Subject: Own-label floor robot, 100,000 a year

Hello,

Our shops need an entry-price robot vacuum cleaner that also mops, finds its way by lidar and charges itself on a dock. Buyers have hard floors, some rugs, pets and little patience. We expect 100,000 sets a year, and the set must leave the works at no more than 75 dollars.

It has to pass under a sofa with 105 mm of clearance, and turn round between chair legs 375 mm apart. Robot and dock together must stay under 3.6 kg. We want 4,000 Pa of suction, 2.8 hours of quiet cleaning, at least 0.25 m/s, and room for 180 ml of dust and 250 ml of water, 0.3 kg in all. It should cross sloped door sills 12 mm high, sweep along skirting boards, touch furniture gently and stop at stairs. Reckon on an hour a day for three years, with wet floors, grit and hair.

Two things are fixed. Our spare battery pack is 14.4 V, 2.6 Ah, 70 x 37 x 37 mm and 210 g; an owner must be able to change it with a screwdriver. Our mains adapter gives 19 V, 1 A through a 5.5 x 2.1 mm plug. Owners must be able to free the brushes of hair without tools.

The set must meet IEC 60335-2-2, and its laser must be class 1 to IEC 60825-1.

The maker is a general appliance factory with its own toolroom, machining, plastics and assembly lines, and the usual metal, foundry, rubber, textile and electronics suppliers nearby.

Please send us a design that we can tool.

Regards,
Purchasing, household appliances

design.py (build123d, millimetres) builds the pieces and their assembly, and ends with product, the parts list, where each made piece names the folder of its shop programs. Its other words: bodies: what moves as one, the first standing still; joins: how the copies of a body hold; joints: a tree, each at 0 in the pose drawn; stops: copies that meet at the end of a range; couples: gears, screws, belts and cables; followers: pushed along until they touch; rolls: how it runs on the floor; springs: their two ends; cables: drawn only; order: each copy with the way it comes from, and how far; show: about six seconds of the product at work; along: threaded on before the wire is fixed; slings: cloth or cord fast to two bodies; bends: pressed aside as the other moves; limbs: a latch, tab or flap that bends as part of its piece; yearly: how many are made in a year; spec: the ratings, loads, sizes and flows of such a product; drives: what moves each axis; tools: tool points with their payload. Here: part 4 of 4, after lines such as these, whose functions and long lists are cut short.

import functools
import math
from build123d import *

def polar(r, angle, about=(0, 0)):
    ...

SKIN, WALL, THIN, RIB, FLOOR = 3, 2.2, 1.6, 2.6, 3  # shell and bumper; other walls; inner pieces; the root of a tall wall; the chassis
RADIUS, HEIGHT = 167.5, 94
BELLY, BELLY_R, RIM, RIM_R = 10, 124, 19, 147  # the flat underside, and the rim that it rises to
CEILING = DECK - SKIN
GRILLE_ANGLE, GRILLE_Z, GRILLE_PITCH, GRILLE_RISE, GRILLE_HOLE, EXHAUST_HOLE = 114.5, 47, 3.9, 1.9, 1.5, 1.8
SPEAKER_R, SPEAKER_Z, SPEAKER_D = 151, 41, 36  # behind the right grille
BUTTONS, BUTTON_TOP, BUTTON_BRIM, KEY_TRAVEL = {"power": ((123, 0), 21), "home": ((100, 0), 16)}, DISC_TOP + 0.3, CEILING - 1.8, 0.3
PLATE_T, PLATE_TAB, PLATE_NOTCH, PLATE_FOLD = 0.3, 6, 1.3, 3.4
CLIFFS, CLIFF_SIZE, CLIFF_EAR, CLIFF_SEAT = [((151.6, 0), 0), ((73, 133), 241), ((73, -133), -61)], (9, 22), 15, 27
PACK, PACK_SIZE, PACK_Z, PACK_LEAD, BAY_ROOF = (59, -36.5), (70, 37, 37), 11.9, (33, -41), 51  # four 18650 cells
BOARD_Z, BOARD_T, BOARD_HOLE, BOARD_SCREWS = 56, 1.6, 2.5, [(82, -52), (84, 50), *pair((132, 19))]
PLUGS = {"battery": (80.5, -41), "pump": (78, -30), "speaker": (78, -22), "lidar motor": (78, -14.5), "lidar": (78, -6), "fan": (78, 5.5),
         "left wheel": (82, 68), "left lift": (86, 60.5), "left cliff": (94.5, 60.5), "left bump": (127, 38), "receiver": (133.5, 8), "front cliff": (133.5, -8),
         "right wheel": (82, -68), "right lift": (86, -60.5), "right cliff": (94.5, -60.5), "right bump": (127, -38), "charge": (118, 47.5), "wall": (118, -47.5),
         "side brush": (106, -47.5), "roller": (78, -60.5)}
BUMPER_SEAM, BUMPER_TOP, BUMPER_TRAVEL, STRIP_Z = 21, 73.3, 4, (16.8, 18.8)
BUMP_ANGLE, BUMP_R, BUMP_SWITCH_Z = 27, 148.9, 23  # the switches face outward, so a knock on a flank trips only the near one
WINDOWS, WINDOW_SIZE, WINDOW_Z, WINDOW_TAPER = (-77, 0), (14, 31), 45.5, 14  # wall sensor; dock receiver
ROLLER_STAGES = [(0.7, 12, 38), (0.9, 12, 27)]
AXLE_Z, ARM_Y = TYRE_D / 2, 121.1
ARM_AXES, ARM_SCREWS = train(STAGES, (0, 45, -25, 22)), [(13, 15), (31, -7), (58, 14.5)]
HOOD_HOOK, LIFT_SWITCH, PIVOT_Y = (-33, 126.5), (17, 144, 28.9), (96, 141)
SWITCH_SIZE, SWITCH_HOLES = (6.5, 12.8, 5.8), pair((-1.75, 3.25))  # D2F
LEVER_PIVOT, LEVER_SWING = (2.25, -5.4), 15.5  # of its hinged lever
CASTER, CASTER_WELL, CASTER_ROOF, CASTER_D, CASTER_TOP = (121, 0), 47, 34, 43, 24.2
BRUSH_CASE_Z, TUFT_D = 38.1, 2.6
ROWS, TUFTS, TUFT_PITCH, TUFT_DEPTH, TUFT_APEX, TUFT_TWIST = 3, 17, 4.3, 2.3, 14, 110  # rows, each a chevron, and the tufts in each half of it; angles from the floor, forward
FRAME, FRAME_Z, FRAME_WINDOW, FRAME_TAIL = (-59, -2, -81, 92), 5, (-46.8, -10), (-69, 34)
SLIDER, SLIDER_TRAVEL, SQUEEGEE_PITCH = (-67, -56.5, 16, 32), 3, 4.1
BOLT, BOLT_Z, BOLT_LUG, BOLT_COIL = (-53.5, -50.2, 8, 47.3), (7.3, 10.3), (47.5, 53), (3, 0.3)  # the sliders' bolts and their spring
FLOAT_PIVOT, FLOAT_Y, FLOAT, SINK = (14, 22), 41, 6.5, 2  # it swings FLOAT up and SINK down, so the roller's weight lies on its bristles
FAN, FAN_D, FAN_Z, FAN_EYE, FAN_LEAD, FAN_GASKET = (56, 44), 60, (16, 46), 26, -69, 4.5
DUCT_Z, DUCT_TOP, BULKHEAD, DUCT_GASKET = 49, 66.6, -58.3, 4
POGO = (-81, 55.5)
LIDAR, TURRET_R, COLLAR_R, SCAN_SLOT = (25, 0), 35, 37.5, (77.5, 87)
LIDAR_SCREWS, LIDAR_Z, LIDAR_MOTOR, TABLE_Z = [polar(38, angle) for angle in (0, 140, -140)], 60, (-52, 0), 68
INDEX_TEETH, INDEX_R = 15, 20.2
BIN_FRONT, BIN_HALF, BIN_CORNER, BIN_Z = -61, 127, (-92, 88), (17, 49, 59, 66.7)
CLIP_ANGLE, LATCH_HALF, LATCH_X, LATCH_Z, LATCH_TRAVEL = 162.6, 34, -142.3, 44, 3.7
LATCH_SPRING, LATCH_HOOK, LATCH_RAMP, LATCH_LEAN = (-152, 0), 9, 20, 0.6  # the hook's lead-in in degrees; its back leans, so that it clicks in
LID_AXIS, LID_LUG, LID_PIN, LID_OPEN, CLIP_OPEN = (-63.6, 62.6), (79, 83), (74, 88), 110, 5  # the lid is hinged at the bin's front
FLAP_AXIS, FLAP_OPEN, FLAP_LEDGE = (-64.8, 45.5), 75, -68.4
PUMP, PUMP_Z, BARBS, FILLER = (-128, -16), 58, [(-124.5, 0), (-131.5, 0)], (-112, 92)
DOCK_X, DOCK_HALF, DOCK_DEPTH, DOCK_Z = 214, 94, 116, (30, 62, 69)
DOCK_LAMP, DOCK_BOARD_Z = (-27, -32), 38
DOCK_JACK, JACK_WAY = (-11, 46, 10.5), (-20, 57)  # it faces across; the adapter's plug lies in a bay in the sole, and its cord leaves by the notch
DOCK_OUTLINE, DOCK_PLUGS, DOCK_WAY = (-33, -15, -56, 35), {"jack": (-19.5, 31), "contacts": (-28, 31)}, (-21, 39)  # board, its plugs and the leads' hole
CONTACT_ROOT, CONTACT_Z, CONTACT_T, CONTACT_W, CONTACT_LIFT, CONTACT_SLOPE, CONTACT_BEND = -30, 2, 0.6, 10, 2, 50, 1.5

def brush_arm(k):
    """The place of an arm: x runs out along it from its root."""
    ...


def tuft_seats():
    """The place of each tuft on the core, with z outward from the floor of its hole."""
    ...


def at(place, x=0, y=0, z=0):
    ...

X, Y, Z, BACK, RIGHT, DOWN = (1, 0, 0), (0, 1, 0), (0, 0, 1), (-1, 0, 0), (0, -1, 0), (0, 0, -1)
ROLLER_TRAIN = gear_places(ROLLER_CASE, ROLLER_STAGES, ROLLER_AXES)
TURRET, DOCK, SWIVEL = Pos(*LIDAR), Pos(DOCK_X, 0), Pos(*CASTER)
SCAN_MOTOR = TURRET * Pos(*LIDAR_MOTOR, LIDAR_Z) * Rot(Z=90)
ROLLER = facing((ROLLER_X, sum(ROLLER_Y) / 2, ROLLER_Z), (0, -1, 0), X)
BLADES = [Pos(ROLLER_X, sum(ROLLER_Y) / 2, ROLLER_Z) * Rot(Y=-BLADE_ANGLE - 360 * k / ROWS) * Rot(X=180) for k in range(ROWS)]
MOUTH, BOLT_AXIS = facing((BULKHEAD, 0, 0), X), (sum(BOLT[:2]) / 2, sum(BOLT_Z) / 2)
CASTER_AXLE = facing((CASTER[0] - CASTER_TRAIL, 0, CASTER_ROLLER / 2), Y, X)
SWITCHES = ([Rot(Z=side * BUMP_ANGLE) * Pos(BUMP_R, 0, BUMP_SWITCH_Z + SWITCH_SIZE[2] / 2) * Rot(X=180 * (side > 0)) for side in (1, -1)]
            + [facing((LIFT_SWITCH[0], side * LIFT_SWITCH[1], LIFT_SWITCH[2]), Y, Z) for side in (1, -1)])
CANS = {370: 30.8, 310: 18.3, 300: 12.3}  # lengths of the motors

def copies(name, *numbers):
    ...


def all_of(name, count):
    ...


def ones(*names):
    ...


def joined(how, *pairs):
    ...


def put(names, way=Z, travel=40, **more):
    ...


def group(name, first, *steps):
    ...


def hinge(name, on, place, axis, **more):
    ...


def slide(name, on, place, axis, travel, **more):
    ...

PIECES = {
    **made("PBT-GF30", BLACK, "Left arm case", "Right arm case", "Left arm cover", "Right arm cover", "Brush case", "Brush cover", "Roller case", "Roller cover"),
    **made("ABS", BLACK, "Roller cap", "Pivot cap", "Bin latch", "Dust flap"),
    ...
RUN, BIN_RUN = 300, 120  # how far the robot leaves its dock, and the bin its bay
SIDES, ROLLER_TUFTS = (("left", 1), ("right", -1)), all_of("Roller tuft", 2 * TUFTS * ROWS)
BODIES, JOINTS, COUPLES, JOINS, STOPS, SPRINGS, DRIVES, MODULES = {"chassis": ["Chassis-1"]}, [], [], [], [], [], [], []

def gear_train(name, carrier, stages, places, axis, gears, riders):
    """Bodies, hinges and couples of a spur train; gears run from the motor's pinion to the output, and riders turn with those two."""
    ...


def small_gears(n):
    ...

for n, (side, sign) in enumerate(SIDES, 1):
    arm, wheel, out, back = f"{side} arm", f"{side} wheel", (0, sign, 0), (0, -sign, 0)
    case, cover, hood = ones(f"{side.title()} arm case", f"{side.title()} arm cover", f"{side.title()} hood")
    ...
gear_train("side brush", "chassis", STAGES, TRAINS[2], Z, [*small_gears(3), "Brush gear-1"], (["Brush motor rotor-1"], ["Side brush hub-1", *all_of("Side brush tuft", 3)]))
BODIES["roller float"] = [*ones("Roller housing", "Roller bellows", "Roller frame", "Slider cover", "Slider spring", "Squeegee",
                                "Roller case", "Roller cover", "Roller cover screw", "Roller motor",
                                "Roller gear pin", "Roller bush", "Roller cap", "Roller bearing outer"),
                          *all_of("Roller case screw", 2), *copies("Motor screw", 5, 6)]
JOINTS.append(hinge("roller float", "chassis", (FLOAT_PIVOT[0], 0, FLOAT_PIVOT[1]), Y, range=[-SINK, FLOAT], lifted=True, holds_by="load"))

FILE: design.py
gear_train("roller", "roller float", ROLLER_STAGES, ROLLER_TRAIN, Y, ones("Roller pinion", "Roller step gear", "Roller gear"),
           (["Roller motor rotor-1"], [*ones("Roller core", "Roller pin", "Roller bearing inner"), *all_of("Roller plug", 2), *all_of("Beater blade", ROWS),
                                      *ROLLER_TUFTS]))
BODIES |= {
    "caster": ones("Caster body", "Caster axle"),
    "caster roller": ["Caster roller-1"],
    "fan": ["Fan impeller-1"],
    "lidar": [*ones("Lidar turntable", "Lidar hood", "Lidar ranger", "Lidar encoder fork", "Lidar bearing inner", "Slip ring rotor"), *all_of("Lidar hood screw", 2),
              *all_of("Ranger screw", 2)],
    "lidar motor": ones("Lidar motor rotor", "Lidar pulley"),
    "bumper": [*ones("Bumper", "Bumper strip", "Wall sensor", "Dock receiver"), *all_of("Sensor window", 2), *all_of("Strip screw", 6)],
    "bin": [*ones("Bin tub", "Tank cover", "Latch spring", "Filter gasket", "Fill plug", "Water pump", "Pogo pads", "Mop plate", "Mop pad"),
            *all_of("Hose", 2)],
    "bin lid": [*ones("Bin lid", "Filter"), *all_of("Lid pin", 2)],
    "bin latch": ["Bin latch-1"],
    "left slider": ["Left slider-1"],
    "right slider": ["Right slider-1"],
    "dust flap": ["Dust flap-1"],
    "power key": ["Power button-1", "Key stem-1"],
    "home key": ["Home button-1", "Key stem-2"],
    "dock": [*ones("Dock base", "Dock window", "Dock cap", "Light pipe", "Dock board", "Dock sole", "Dock jack", "Jack nut"), *all_of("Dock cap screw", 2),
             *all_of("Dock board screw", 2),
             *all_of("Dock contact", 2), *all_of("Contact screw", 2), *all_of("Sole screw", 4)],
}
JOINTS += [
    hinge("caster", "chassis", (*CASTER, CASTER_ROOF - 6), Z),
    hinge("caster roller", "caster", at(CASTER_AXLE), Y),
    hinge("fan", "chassis", (*FAN, FAN_Z[0] + 6), Z),
    hinge("lidar", "chassis", (*LIDAR, LIDAR_Z), Z),
    hinge("lidar motor", "chassis", at(SCAN_MOTOR), Z),
    slide("bumper", "chassis", (160, 0, RIM), X, BUMPER_TRAVEL),  # a knock on a flank moves it 3 sideways and 2.5 back along its windows' sides instead
    slide("bin", "chassis", (-100, 0, BIN_Z[0]), X, BIN_RUN, comes_out=True, after={"bin latch": -LATCH_TRAVEL}, holds_by=["Bin latch-1", "Upper shell-1"]),
    slide("bin latch", "bin", (*LATCH_SPRING, LATCH_Z), Z, LATCH_TRAVEL),
    hinge("bin lid", "bin", (LID_AXIS[0], 0, LID_AXIS[1]), Y, range=[0, LID_OPEN], holds_by=ones("Bin lid", "Tank cover"),
          after={"bin latch": -LATCH_TRAVEL, "bin": -BIN_RUN, "left clip": CLIP_OPEN, "right clip": CLIP_OPEN}),
    *[slide(f"{side} slider", "roller float", (BOLT_AXIS[0], sign * SLIDER[3], BOLT_AXIS[1]), (0, sign, 0), SLIDER_TRAVEL) for side, sign in SIDES],
    hinge("dust flap", "bin", (FLAP_AXIS[0], 0, FLAP_AXIS[1]), Y, range=[0, FLAP_OPEN], holds_by="load"),
    *[slide(f"{name} key", "chassis", (*spot, BOARD_Z + 4), Z, KEY_TRAVEL, holds_by=[f"Key stem-{n}", f"Key switch-{n}"]) for n,
      (name, (spot, _)) in enumerate(BUTTONS.items(), 1)],
    {"name": "dock", "type": "slide", "on": "chassis", "moves": "dock", "at": [DOCK_X, 0, 0], "axis": list(X), "range": [0, RUN],
     "loose": True},  # no slide joins them: the dock stands against a wall and the robot drives off it
]
FOLLOWERS = []
for n, (name, presser) in enumerate([("left bump", "Bumper-1"), ("right bump", "Bumper-1"), ("left lift", "Left arm cover-1"), ("right lift", "Right arm cover-1")], 1):
    lever, place = f"Switch lever-{n}", SWITCHES[n - 1]
    BODIES[f"{name} lever"] = [lever]
    JOINTS.append(hinge(f"{name} lever", "chassis", at(place, *LEVER_PIVOT), [round(v, 3) for v in Plane(place).z_dir], range=[0, LEVER_SWING], holds_by=[lever, f"Microswitch-{n}"]))
    FOLLOWERS.append({"joint": f"{name} lever", "between": [lever, presser], "toward": -1})  # the switch's own spring returns it

ORDER = [
    *MODULES,
    group("brush motor half", "Brush case-1", put(ones("Brush motor", "Brush motor rotor")), put(copies("Small motor screw", 1, 2), DOWN), put(small_gears(3)[0], DOWN)),
    group("side brush drive", "Brush cover-1", put(copies("Gear pin", 7, 8, 9)), [put(gear) for gear in ("Brush gear-1", *small_gears(3)[:0:-1], "@brush motor half")]),
    group("side brush", "Side brush hub-1",
          [put(f"Side brush tuft-{k + 1}", Plane(brush_arm(k)).x_dir, 20) for k in range(3)]),  # the tufts lie in the mould before the hub does
    group("caster wheel", "Caster roller-1", put("Caster axle-1", Y)),
    group("caster", "Caster body-1", put("Caster stem-1", DOWN, 50), put("@caster wheel", DOWN)),
    group("roller drive", "Roller case-1", put("Roller bush-1", Y), put(ones("Roller motor", "Roller motor rotor"), Y), put(copies("Motor screw", 5, 6), RIGHT),
          [put(name, RIGHT) for name in ones("Roller gear pin", "Roller pinion", "Roller step gear", "Roller gear", "Roller cover", "Roller cover screw")]),
    group("roller end", "Roller cap-1", put(ones("Roller bearing inner", "Roller bearing outer"), RIGHT)),
    group("roller", "Roller core-1", [put(f"Beater blade-{k}", Plane(place).z_dir, 30) for k, place in enumerate(BLADES, 1)],  # moulded on in one shot
          [put(tuft, Plane(ROLLER * seat).z_dir, 15) for tuft, seat in zip(ROLLER_TUFTS, tuft_seats())],
          put("Roller plug-1", RIGHT), put("Roller plug-2", Y), put("Roller pin-1", Y), put("@roller end", Y)),
    group("sliders", "Slider spring-1", put("Left slider-1", Y, 10), put("Right slider-1", RIGHT, 10)),
    group("roller guard", "Roller frame-1", put("Squeegee-1"), put("@sliders"), put("Slider cover-1")),
    group("roller head", "Roller housing-1", put("@roller drive", RIGHT, 50), put(all_of("Roller case screw", 2), RIGHT), put("Roller bellows-1", BACK),
          put("Duct mouth-1", BACK), put("Mouth gasket-1", BACK), {"put": ["@roller"], "path": [[0, 5.5, 0], [0, 0, -50]]}),
    group("roller module", "@roller guard", put("@roller head", aside={f"{side.title()} slider-1": [0, -sign * SLIDER_TRAVEL, 0] for side, sign in SIDES})),
    group("lid", "Bin lid-1", put("Filter-1", DOWN)),
    group("duct", "Air duct-1", put("Duct cover-1"), put("Duct gasket-1", BACK), put("Pogo pins-1", BACK), put("Fan gasket-1", DOWN)),
    group("main board", "Main board-1", put(["Key switch-1", "Key stem-1"]), put(["Key switch-2", "Key stem-2"])),
    group("lidar table", "Lidar turntable-1", put("Lidar encoder fork-1", DOWN)),
    group("lidar", "Lidar base-1", put(ones("Slip ring", "Slip ring rotor")), put(ones("Lidar bearing inner", "Lidar bearing outer")),
          put(ones("Lidar motor", "Lidar motor rotor"), DOWN),
          put(copies("Small motor screw", 3, 4)), put("Lidar pulley-1"), put("@lidar table"), {"put": ["Lidar belt-1"], "in_place": "wound"},
          put("Lidar ranger-1"), put(all_of("Ranger screw", 2)), put("Lidar hood-1"), put(all_of("Lidar hood screw", 2))),  # the ranger is plugged in as it is set down
    group("top", "Upper shell-1", put("Turret cap-1"), put(all_of("Turret screw", 4), DOWN, 70), put("@lidar", DOWN, 80), put(all_of("Lidar screw", 3), DOWN, 60)),
    group("bumper", "Bumper-1", [put(name, (*polar(way, angle), 0), 20) for angle, *names in zip(WINDOWS, all_of("Sensor window", 2),
        ones("Wall sensor", "Dock receiver")) for name, way in zip(names, (1, -1))]),
    group("pump", "Water pump-1", put(all_of("Hose", 2), Y)),
    group("mop", "Mop plate-1", put("Mop pad-1", DOWN)),
    group("bin", "Bin tub-1", [put(name, Z, 60) for name in ones("Dust flap", "Latch spring", "Bin latch", "Tank cover")], put("Pogo pads-1", X), put("@pump"),
          [put(name, Z, 50) for name in (*ones("Filter gasket", "Fill plug"), "@lid")], put("Lid pin-1", Y), put("Lid pin-2", RIGHT)),
    group("dock cap", "Dock cap-1", put("Light pipe-1", DOWN)),
    group("dock socket", "Dock jack-1", put("Jack nut-1", Y)),  # the nut is tightened once it sits in its slot
    group("dock", "Dock base-1", put("@dock socket", DOWN), put(all_of("Dock contact", 2), DOWN), put(all_of("Contact screw", 2), DOWN),
          put("Dock board-1", Z, 50), put(all_of("Dock board screw", 2)), put("Dock window-1", Z, 50), put("@dock cap", Z, 50), put(all_of("Dock cap screw", 2), DOWN, 70),
          put("Dock sole-1", DOWN), put(all_of("Sole screw", 4), DOWN)),
    {"put": ["Chassis-1"]},
    put(all_of("Charging plate", 2), DOWN), put(all_of("Cliff sensor", 3), Z, 60), put(all_of("Cliff screw", 3), Z, 60),
    put(["Microswitch-1", "Switch lever-1"], Z, 60), put(["Microswitch-2", "Switch lever-2"], Z, 60), put(ones("Speaker", "Exhaust foam"), Z, 60),
    put("Counterweight-1"), put(all_of("Weight screw", 2)),
    put("@left wheel module", Z, 80), put("@right wheel module", Z, 80), put(all_of("Hood screw", 6), Z, 60),
    put("@side brush drive", Z, 70), put(all_of("Brush case screw", 3), Z, 60),
    put("@roller module", Z, 80), put(all_of("Pivot cap", 2), Z, 60), put(all_of("Pivot screw", 2), Z, 60),
    put("Fan mount-1", Z, 70), put(ones("Fan", "Fan impeller"), Z, 70), put("@duct", Z, 50), put(all_of("Duct screw", 4), Z, 60),
    put("Pack socket-1", DOWN, 70), put("@main board"), put(all_of("Board screw", 4)), put(ones("Power button", "Home button")),
    put("@bin", BACK, 120),
    put(all_of("Bumper spring", 2), X), put("@bumper", X, 180), put("Bumper strip-1", DOWN), put(all_of("Strip screw", 6), DOWN),  # its leads are plugged in while the board lies open
    put("@top", Z, 70), put(all_of("Case screw", 8), DOWN, 70),
    put("Top disc-1"),
    put(all_of("Pack foam", 2), DOWN, 60), put("Battery pack-1", DOWN, 60), put("Battery hatch-1", DOWN), put(all_of("Hatch screw", 4), DOWN),
    put("@side brush", DOWN), put("@mop", DOWN), put("@caster", DOWN, 55),
    put("@dock", X, 130),
]


def clip_limb(side, sign):
    """A clip of the bin's lid bends outward from the lid's top."""
    (x, y), root = polar(165.6, sign * CLIP_ANGLE), BIN_Z[3] - WALL
    return {"name": f"{side} clip", "of": "Bin lid-1", "box": [[x - 4, y - 7.2, 30], [x + 4, y + 7.2, root - 0.1]], "at": [x, y, root],
            "axis": [*polar(1, sign * CLIP_ANGLE - 90), 0], "range": [0, CLIP_OPEN]}


PLUG_TOP, LOFT = BOARD_Z + BOARD_T + 7.5, CEILING - 1.2  # where leads leave their plugs, and where they run under the deck


def lead(d, *stations, on="chassis", finish="black rubber", aside=0):
    """A round cable d thick along a run of corners, each rounded to 3.6 d, or that far aside of it; a station is a point, or a body's name for the points that follow."""
    corners, through = [], []
    for station in stations:
        on = station if isinstance(station, str) else on
        corners += [] if station is on else [(on, Vector(station))]
    ways = [(b - a).normalized() for (_, a), (_, b) in zip(corners, corners[1:])]
    shift = ways[0].cross(ways[1] if len(ways) > 1 else Vector(X) + Z).normalized() * aside
    for (body, corner), before, after in zip(corners, ways[:1] + ways, ways + ways[-1:]):
        bend = before.get_angle(after)
        reach = 3.6 * d * math.tan(math.radians(bend / 2))
        marks = [(corner - before * reach + shift, before)]
        if reach > 0.01:
            shift = shift.rotate(Axis((0, 0, 0), before.cross(after)), bend)
            marks.append((corner + after * reach + shift, after))
        through += [[body, [round(v, 2) for v in point], [round(v, 3) for v in way]] for point, way in marks]
    return {"d": d, "finish": finish, "through": through}


def twin(d, *stations, on="chassis"):
    return [lead(d, *stations, on=on, finish=f"{colour} rubber", aside=side * 0.52 * d) for colour, side in (("red", 1), ("black", -1))]


def rise(x, y, z, plug):
    """Up from a point to the deck, along under it and down into a plug of the main board."""
    return (x, y, z), (x, y, LOFT), (*PLUGS[plug], LOFT), (*PLUGS[plug], PLUG_TOP)


def side_leads(side, s):
    """Wheel motor with encoder, lift switch, side cliff sensor and bump switch."""
    x, y, z = ARM_AXES[0][0], s * (ARM_Y - THIN - CANS[370] - 1.2), AXLE_Z + ARM_AXES[0][1]
    wheel, lift = PLUGS[f"{side} wheel"], PLUGS[f"{side} lift"]
    return [
        *twin(1, f"{side} arm", (x, y, z + 11), (x, y, z + 16), (x - 12, y - s * 1.5, z + 16), "chassis", (x - 12, s * 84, LOFT), (x + 10, s * 82, LOFT), (*wheel, LOFT),
              (*wheel, PLUG_TOP)),
        *twin(0.8, (11.5, s * 146.3, LIFT_SWITCH[2] + SWITCH_SIZE[0] / 2), (11.5, s * 146.3, 54), (30, s * 134, 66.5), (58, s * 133, 66.5), (70, s * 125.5, LOFT),
              (lift[0] + 5.5, s * 80, LOFT), (*lift, LOFT), (*lift, PLUG_TOP)),
        lead(1, (71.5, s * 130.1, CLIFF_SEAT + 1.5), (71.5, s * 130.1, 42), *rise(75, s * 123, 52, f"{side} cliff")),
        *twin(0.8, (*polar(BUMP_R - SWITCH_SIZE[0] / 2, s * BUMP_ANGLE), 26), *rise(*polar(BUMP_R - 10, s * BUMP_ANGLE), 26, f"{side} bump"))]


def dock_run(plug, shift, over, *start):
    """Straight up from the last point, across, and down into a plug of the dock's board."""
    (x, y), top = DOCK_PLUGS[plug], DOCK_BOARD_Z + BOARD_T + 7.5
    corners = [*start, (*start[-1][:2], top + over), (x + shift, y, top + over), (x + shift, y, top)]
    return ["dock", *[at(DOCK, *corner) for corner in corners]]


PLATE_BACK, EYE = BELLY + FLOOR + PLATE_T, sum(SCAN_SLOT) / 2
CABLES = [
    *twin(1.6, (PACK_LEAD[0] + 5.3, PACK_LEAD[1], 60.6), (43, PACK_LEAD[1], 60.6), (52, -50, 60.6), (61, PLUGS["battery"][1], 60.6), (*PLUGS["battery"], 60.6)),
    lead(1.1, (117, 51.5, PLATE_BACK), (117, 51.5, 26), *rise(119.5, 56.5, 34, "charge"), finish="red rubber"),
    lead(1.1, (117, -28.5, PLATE_BACK), (117, -28.5, 31), (100.5, -28.5, 31), (100.5, -28.5, 42), (100.5, -20, 53.3), (100.5, 42, 53.3), *rise(117, 56.5, 53.3, "charge")),
    *side_leads("left", 1), *side_leads("right", -1),
    lead(1, (149, -6, CLIFF_SEAT + 1.5), (149, -6, 41), *rise(141.5, -8, 41, "front cliff")),
    lead(1, "bumper", (RADIUS - 8.9, 3, 40), (152, 3, 40), (152, 3, 52), "chassis", *rise(141.5, 8, 52, "receiver")),
    lead(1, "bumper", (40.8, -155.8, 40), (50, -153, 40), (50, -151, 52), "chassis", (62, -146, 52), (82, -119, 52), (82, -119, LOFT), (118, -70, LOFT),
         (*PLUGS["wall"], LOFT), (*PLUGS["wall"], PLUG_TOP)),
    *twin(1, "roller float", (1.7, -52, 51.3), (1.7, -52, 57), (12, -56, 66), "chassis", (34, -58, 55), *rise(68, -60.5, 55, "roller")),
    *twin(1, *rise(84, -93, BRUSH_CASE_Z + THIN + CANS[310], "side brush")),
    *twin(1, (*polar(24, FAN_LEAD, FAN), FAN_Z[1] + 0.6), *rise(*polar(39, FAN_LEAD, FAN), FAN_Z[1] + 0.6, "fan")),
    *twin(0.8, (*LIDAR, LIDAR_Z - 17.1), (*LIDAR, 37), *rise(69.5, -6, 37, "lidar")),
    *twin(0.8, (*LIDAR, LIDAR_Z + 2), (*LIDAR, TABLE_Z + THIN + 6), on="lidar"),
    lead(0.8, (LIDAR[0] + INDEX_R, 0, TABLE_Z), (LIDAR[0] + INDEX_R, 0, EYE), (LIDAR[0] + 10, 0, EYE), on="lidar"),
    *twin(0.8, (-14.8, 0, 50), (-4, 0, 50), (14, -18, 54.6), *rise(69, -15, 54.6, "lidar motor")),
    *twin(0.8, (*polar(SPEAKER_R - 7, -GRILLE_ANGLE), SPEAKER_Z), (-56.4, -123.8, SPEAKER_Z), (-56.4, -123.8, 62), (-48, -90, 62), (0, -44, 62), (14, -27, 54.6),
          *rise(69, -22.5, 54.6, "speaker")),
    *twin(0.8, (BULKHEAD + 6, *POGO), (-40, *POGO), (0, -42, 56), (30, -31, 54.6), *rise(69, -30.5, 54.6, "pump")),
    *twin(0.8, (BIN_FRONT - 6, *POGO), (-118, *POGO), (PUMP[0], -70, PUMP_Z), (PUMP[0], PUMP[1] - 22, PUMP_Z), on="bin"),
    *[lead(1.1, *dock_run("jack", side, 9, (DOCK_JACK[0] - 3.25, JACK_WAY[1] + side, DOCK_JACK[2]), (JACK_WAY[0] + side, JACK_WAY[1] + side, DOCK_JACK[2])),
           finish=f"{colour} rubber") for colour, side in (("red", -1), ("black", 1))],
    lead(1.1, *dock_run("contacts", -1, 5, (CONTACT_ROOT + 4.5, 40, CONTACT_Z + CONTACT_T), (CONTACT_ROOT + 4.5, 40, 9), (DOCK_WAY[0] - 2, DOCK_WAY[1], 20),
                        (DOCK_WAY[0] - 2, DOCK_WAY[1], 32)), finish="red rubber"),
    lead(1.1, *dock_run("contacts", 1, 5, (CONTACT_ROOT + 4.5, -40, CONTACT_Z + CONTACT_T), (CONTACT_ROOT + 4.5, -40, 20), (-31, -28, 20), (-31, 25, 20), (*DOCK_WAY, 20))),
]

product = {
    "name": "Robot vacuum cleaner with mop and lidar, on its charging dock",
    "yearly": 100000,
    "pieces": PIECES,
    "bodies": BODIES,
    "joins": JOINS + [
        *joined("glue", ones("Top disc", "Upper shell"), ones("Dock window", "Dock base"), ones("Light pipe", "Dock cap"), ("Sensor window-1", "Bumper-1"),
                ("Sensor window-2", "Bumper-1"), ("Wall sensor-1", "Sensor window-1"), ("Dock receiver-1", "Sensor window-2"), ones("Squeegee", "Roller frame"),
                ones("Lidar encoder fork", "Lidar turntable"), ones("Slip ring", "Lidar base"), ones("Slip ring rotor", "Lidar turntable"),
                ones("Pogo pins", "Air duct"), ones("Pogo pads", "Tank cover"), *[(plug, "Roller core-1") for plug in all_of("Roller plug", 2)]),
        *joined("glue", ones("Duct gasket", "Air duct"), ones("Fan gasket", "Air duct"), ones("Mouth gasket", "Duct mouth"), ones("Filter gasket", "Tank cover"),
                ones("Water pump", "Tank cover"), *[(foam, "Chassis-1") for foam in all_of("Pack foam", 2)]),  # by adhesive tape
        *joined("glue", ones("Mop pad", "Mop plate")),  # by hook-and-loop tape, so that it comes off for washing
        *joined("press", *[(tuft, "Roller core-1") for tuft in ROLLER_TUFTS], *[(pin, "Bin lid-1") for pin in all_of("Lid pin", 2)], ones("Filter", "Bin lid")),
        *joined("press", ("Power button-1", "Key stem-1"), ("Home button-1", "Key stem-2"),
                ones("Roller gear pin", "Roller case"), ones("Roller bush", "Roller case"),
                ("Roller pin-1", "Roller plug-2"), ones("Roller bearing inner", "Roller pin"), ones("Roller bearing outer", "Roller cap"),
                ones("Lidar bearing outer", "Lidar base"), ones("Lidar bearing inner", "Lidar turntable"), ones("Lidar pulley", "Lidar motor rotor"),
                *[(pin, "Brush cover-1") for pin in copies("Gear pin", 7, 8, 9)]),
        *joined("press", ones("Roller bellows", "Roller housing"), ones("Roller bellows", "Duct mouth"), ones("Fill plug", "Tank cover"),
                *[(hose, end) for hose in all_of("Hose", 2) for end in ones("Water pump", "Tank cover")]),  # silicone, stretched on or pushed in by hand
        *joined("snap", ones("Side brush hub", "Brush gear"), ones("Roller frame", "Roller housing"), ones("Mop plate", "Bin tub"),
                ones("Caster stem", "Chassis"), ones("Caster axle", "Caster body"), ones("Pack socket", "Chassis")),
        *joined("overmould", *[("Side brush hub-1", tuft) for tuft in all_of("Side brush tuft", 3)], *[(vane, "Roller core-1") for vane in all_of("Beater blade", ROWS)]),
        *joined("weld", ones("Tank cover", "Bin tub"), ones("Duct cover", "Air duct"),
                ones("Slider cover", "Roller frame")),  # ultrasonically; the energy directors are drawn melted
        *joined("stake", *[(plate, "Chassis-1") for plate in all_of("Charging plate", 2)]),  # their tabs are folded over
        *joined("solder", *[(key, "Main board-1") for key in all_of("Key switch", 2)]),
    ],
    "joints": JOINTS,
    "stops": STOPS + [{"joint": joint, "at": value, "between": ones(a, b)} for joint, value, a, b in [
        ("roller float", -SINK, "Roller housing", "Chassis"), ("roller float", FLOAT, "Roller housing", "Air duct"),
        ("bumper", 0, "Bumper strip", "Chassis"), ("bumper", -BUMPER_TRAVEL, "Bumper", "Chassis"),
        ("bin", 0, "Bin tub", "Duct mouth"), ("bin lid", LID_OPEN, "Bin lid", "Tank cover"),
        *[(f"{side} slider", end, f"{side.title()} slider", "Roller frame") for side, _ in SIDES for end in (0, -SLIDER_TRAVEL)],
        ("bin latch", 0, "Bin latch", "Tank cover"), ("bin latch", -LATCH_TRAVEL, "Bin latch", "Bin tub"),
        ("dust flap", 0, "Dust flap", "Bin tub"), ("dust flap", FLAP_OPEN, "Dust flap", "Tank cover")]],
    "couples": COUPLES + [{"follows": "lidar motor", "drive": "lidar", "between": ones("Lidar pulley", "Lidar turntable"), "belt": "Lidar belt-1"}],
    "springs": SPRINGS + [{"copy": "Latch spring-1", "from": ["bin", [*LATCH_SPRING, BIN_Z[0] + WALL]], "to": ["bin latch", [*LATCH_SPRING, LATCH_Z]]},
                          {"copy": "Slider spring-1", **{end: [f"{side} slider", [BOLT_AXIS[0], sign * BOLT[2], BOLT_AXIS[1]]] for end, (side, sign) in zip(("to", "from"), SIDES)}}],
    "followers": FOLLOWERS,
    "limbs": [clip_limb(side, sign) for side, sign in SIDES],
    "slings": [["Roller bellows-1", "roller float", "chassis"]],
    "bends": [*[[tuft, "Dock base-1"] for tuft in all_of("Side brush tuft", 3)],
              *[[f"Dock contact-{n}", f"Charging plate-{n}"] for n in (1, 2)]],
    "drives": DRIVES + [
        {"joint": "roller", "by": ones("Roller motor", "Roller motor rotor"), "rated": 0.04, "peak": 0.15, "speed": 7800},
        {"joint": "side brush", "by": ones("Brush motor", "Brush motor rotor"), "rated": 0.03, "peak": 0.15, "speed": 900},
        {"joint": "lidar", "by": ones("Lidar motor", "Lidar motor rotor"), "rated": 0.004, "peak": 0.012, "speed": 1860},
        {"joint": "fan", "by": ones("Fan", "Fan impeller"), "rated": 0.0067, "peak": 0.014, "speed": 192000}],
    "tools": [{"on": "Bin tub-1", "at": [-100, 0, 35], "payload_kg": 0.3}],
    "rolls": {"along": list(X), "wheels": [["left wheel", "Tyre-1"], ["right wheel", "Tyre-2"], ["caster roller", "Caster roller-1"]]},
    # Rails: the dock's jack takes 19 V 1 A and feeds the contacts and the beacons; the plates feed a CN3704 charger, which gives the pack 16.8 V 0.67 A by itself.
    # The pack gives 14.4 V, 4 A at most, through a 5 A fuse and a main switch, which the power key closes and the controller holds; it drops out under 11.3 V.
    # A converter makes 5 V 1.5 A from the pack or from the dock, whichever is higher, and a regulator 3.3 V 0.5 A from that.
    # 14.4 V: each wheel motor on a DRV8870 bridge (1.1 A limit), its lead shared with the Hall encoder (3.3 V); roller (cut off at 2 A) and side brush (at 0.35 A) on
    # low-side MOSFETs with shunts and freewheel diodes, all four chopped to 12 V; the fan has its own driver (2 A; speed in, pulses out).
    # 5 V, switched on only for cleaning: lidar ranger and its light fork through the slip ring (0.2 A, serial line); lidar motor and water pump on MOSFETs,
    # the pump behind a 0.2 A PTC and through the pogo pins, whose third pin tells that the bin is in: its pad is strapped to the pump's plus on the bin.
    # The fork's open collector is pulled up to 3.3 V on the board. 5 V: speaker on a PAM8302.
    # 3.3 V, to the controller's inputs, each by a lead of its own: three cliff sensors, wall sensor, dock receiver, two bump and two lift switches.
    # There are no brakes and no stop button: the power key, a lifted wheel or a missing bin switch the drivers off.
    "cables": CABLES,
    "order": ORDER,
    "show": [
        {"move": {"power key": -KEY_TRAVEL, "lidar": 360}, "seconds": 0.6},
        {"move": {"power key": 0, "roll": -RUN, "dock": RUN, "lidar": 1800, "fan": 1800}, "seconds": 1.8},
        {"move": {"roll": -100, "dock": 100, "lidar": 3600, "fan": 5400, "side brush": 1080, "roller": 2880, "dust flap": FLAP_OPEN}, "seconds": 2, "steady": True},
        {"move": {"roll": 0, "dock": 0, "bumper": -BUMPER_TRAVEL, "lidar": 4320, "dust flap": 0}, "seconds": 0.8},
        {"move": {"bumper": 0, "bin latch": -LATCH_TRAVEL}, "seconds": 0.4},
        {"move": {"bin": -BIN_RUN}, "seconds": 0.7},
        {"move": {"left clip": CLIP_OPEN, "right clip": CLIP_OPEN}, "seconds": 0.2},
        {"move": {"bin lid": LID_OPEN}, "seconds": 0.6}],
    "spec": {"grams": 3200,  # an estimate: robot 3 kg, dock 0.2 kg
             "size": [None, None, HEIGHT], "volts": 14.4, "watts": 13, "run_hours": 2.8,  # the mean in quiet mode; at full suction it takes 45 W for 0.8 h
             "flows": [{"of": "air", "in": [FRAME_WINDOW[0] + 1.5, 0, FRAME_Z + 3], "out": [*polar(RADIUS - 6, GRILLE_ANGLE), GRILLE_Z], "open": {"dust flap": FLAP_OPEN}},
                       {"of": "water", "in": [*BARBS[0], BIN_Z[0] + 6], "out": [*BARBS[1], 10], "bore": 1.5}]},
}
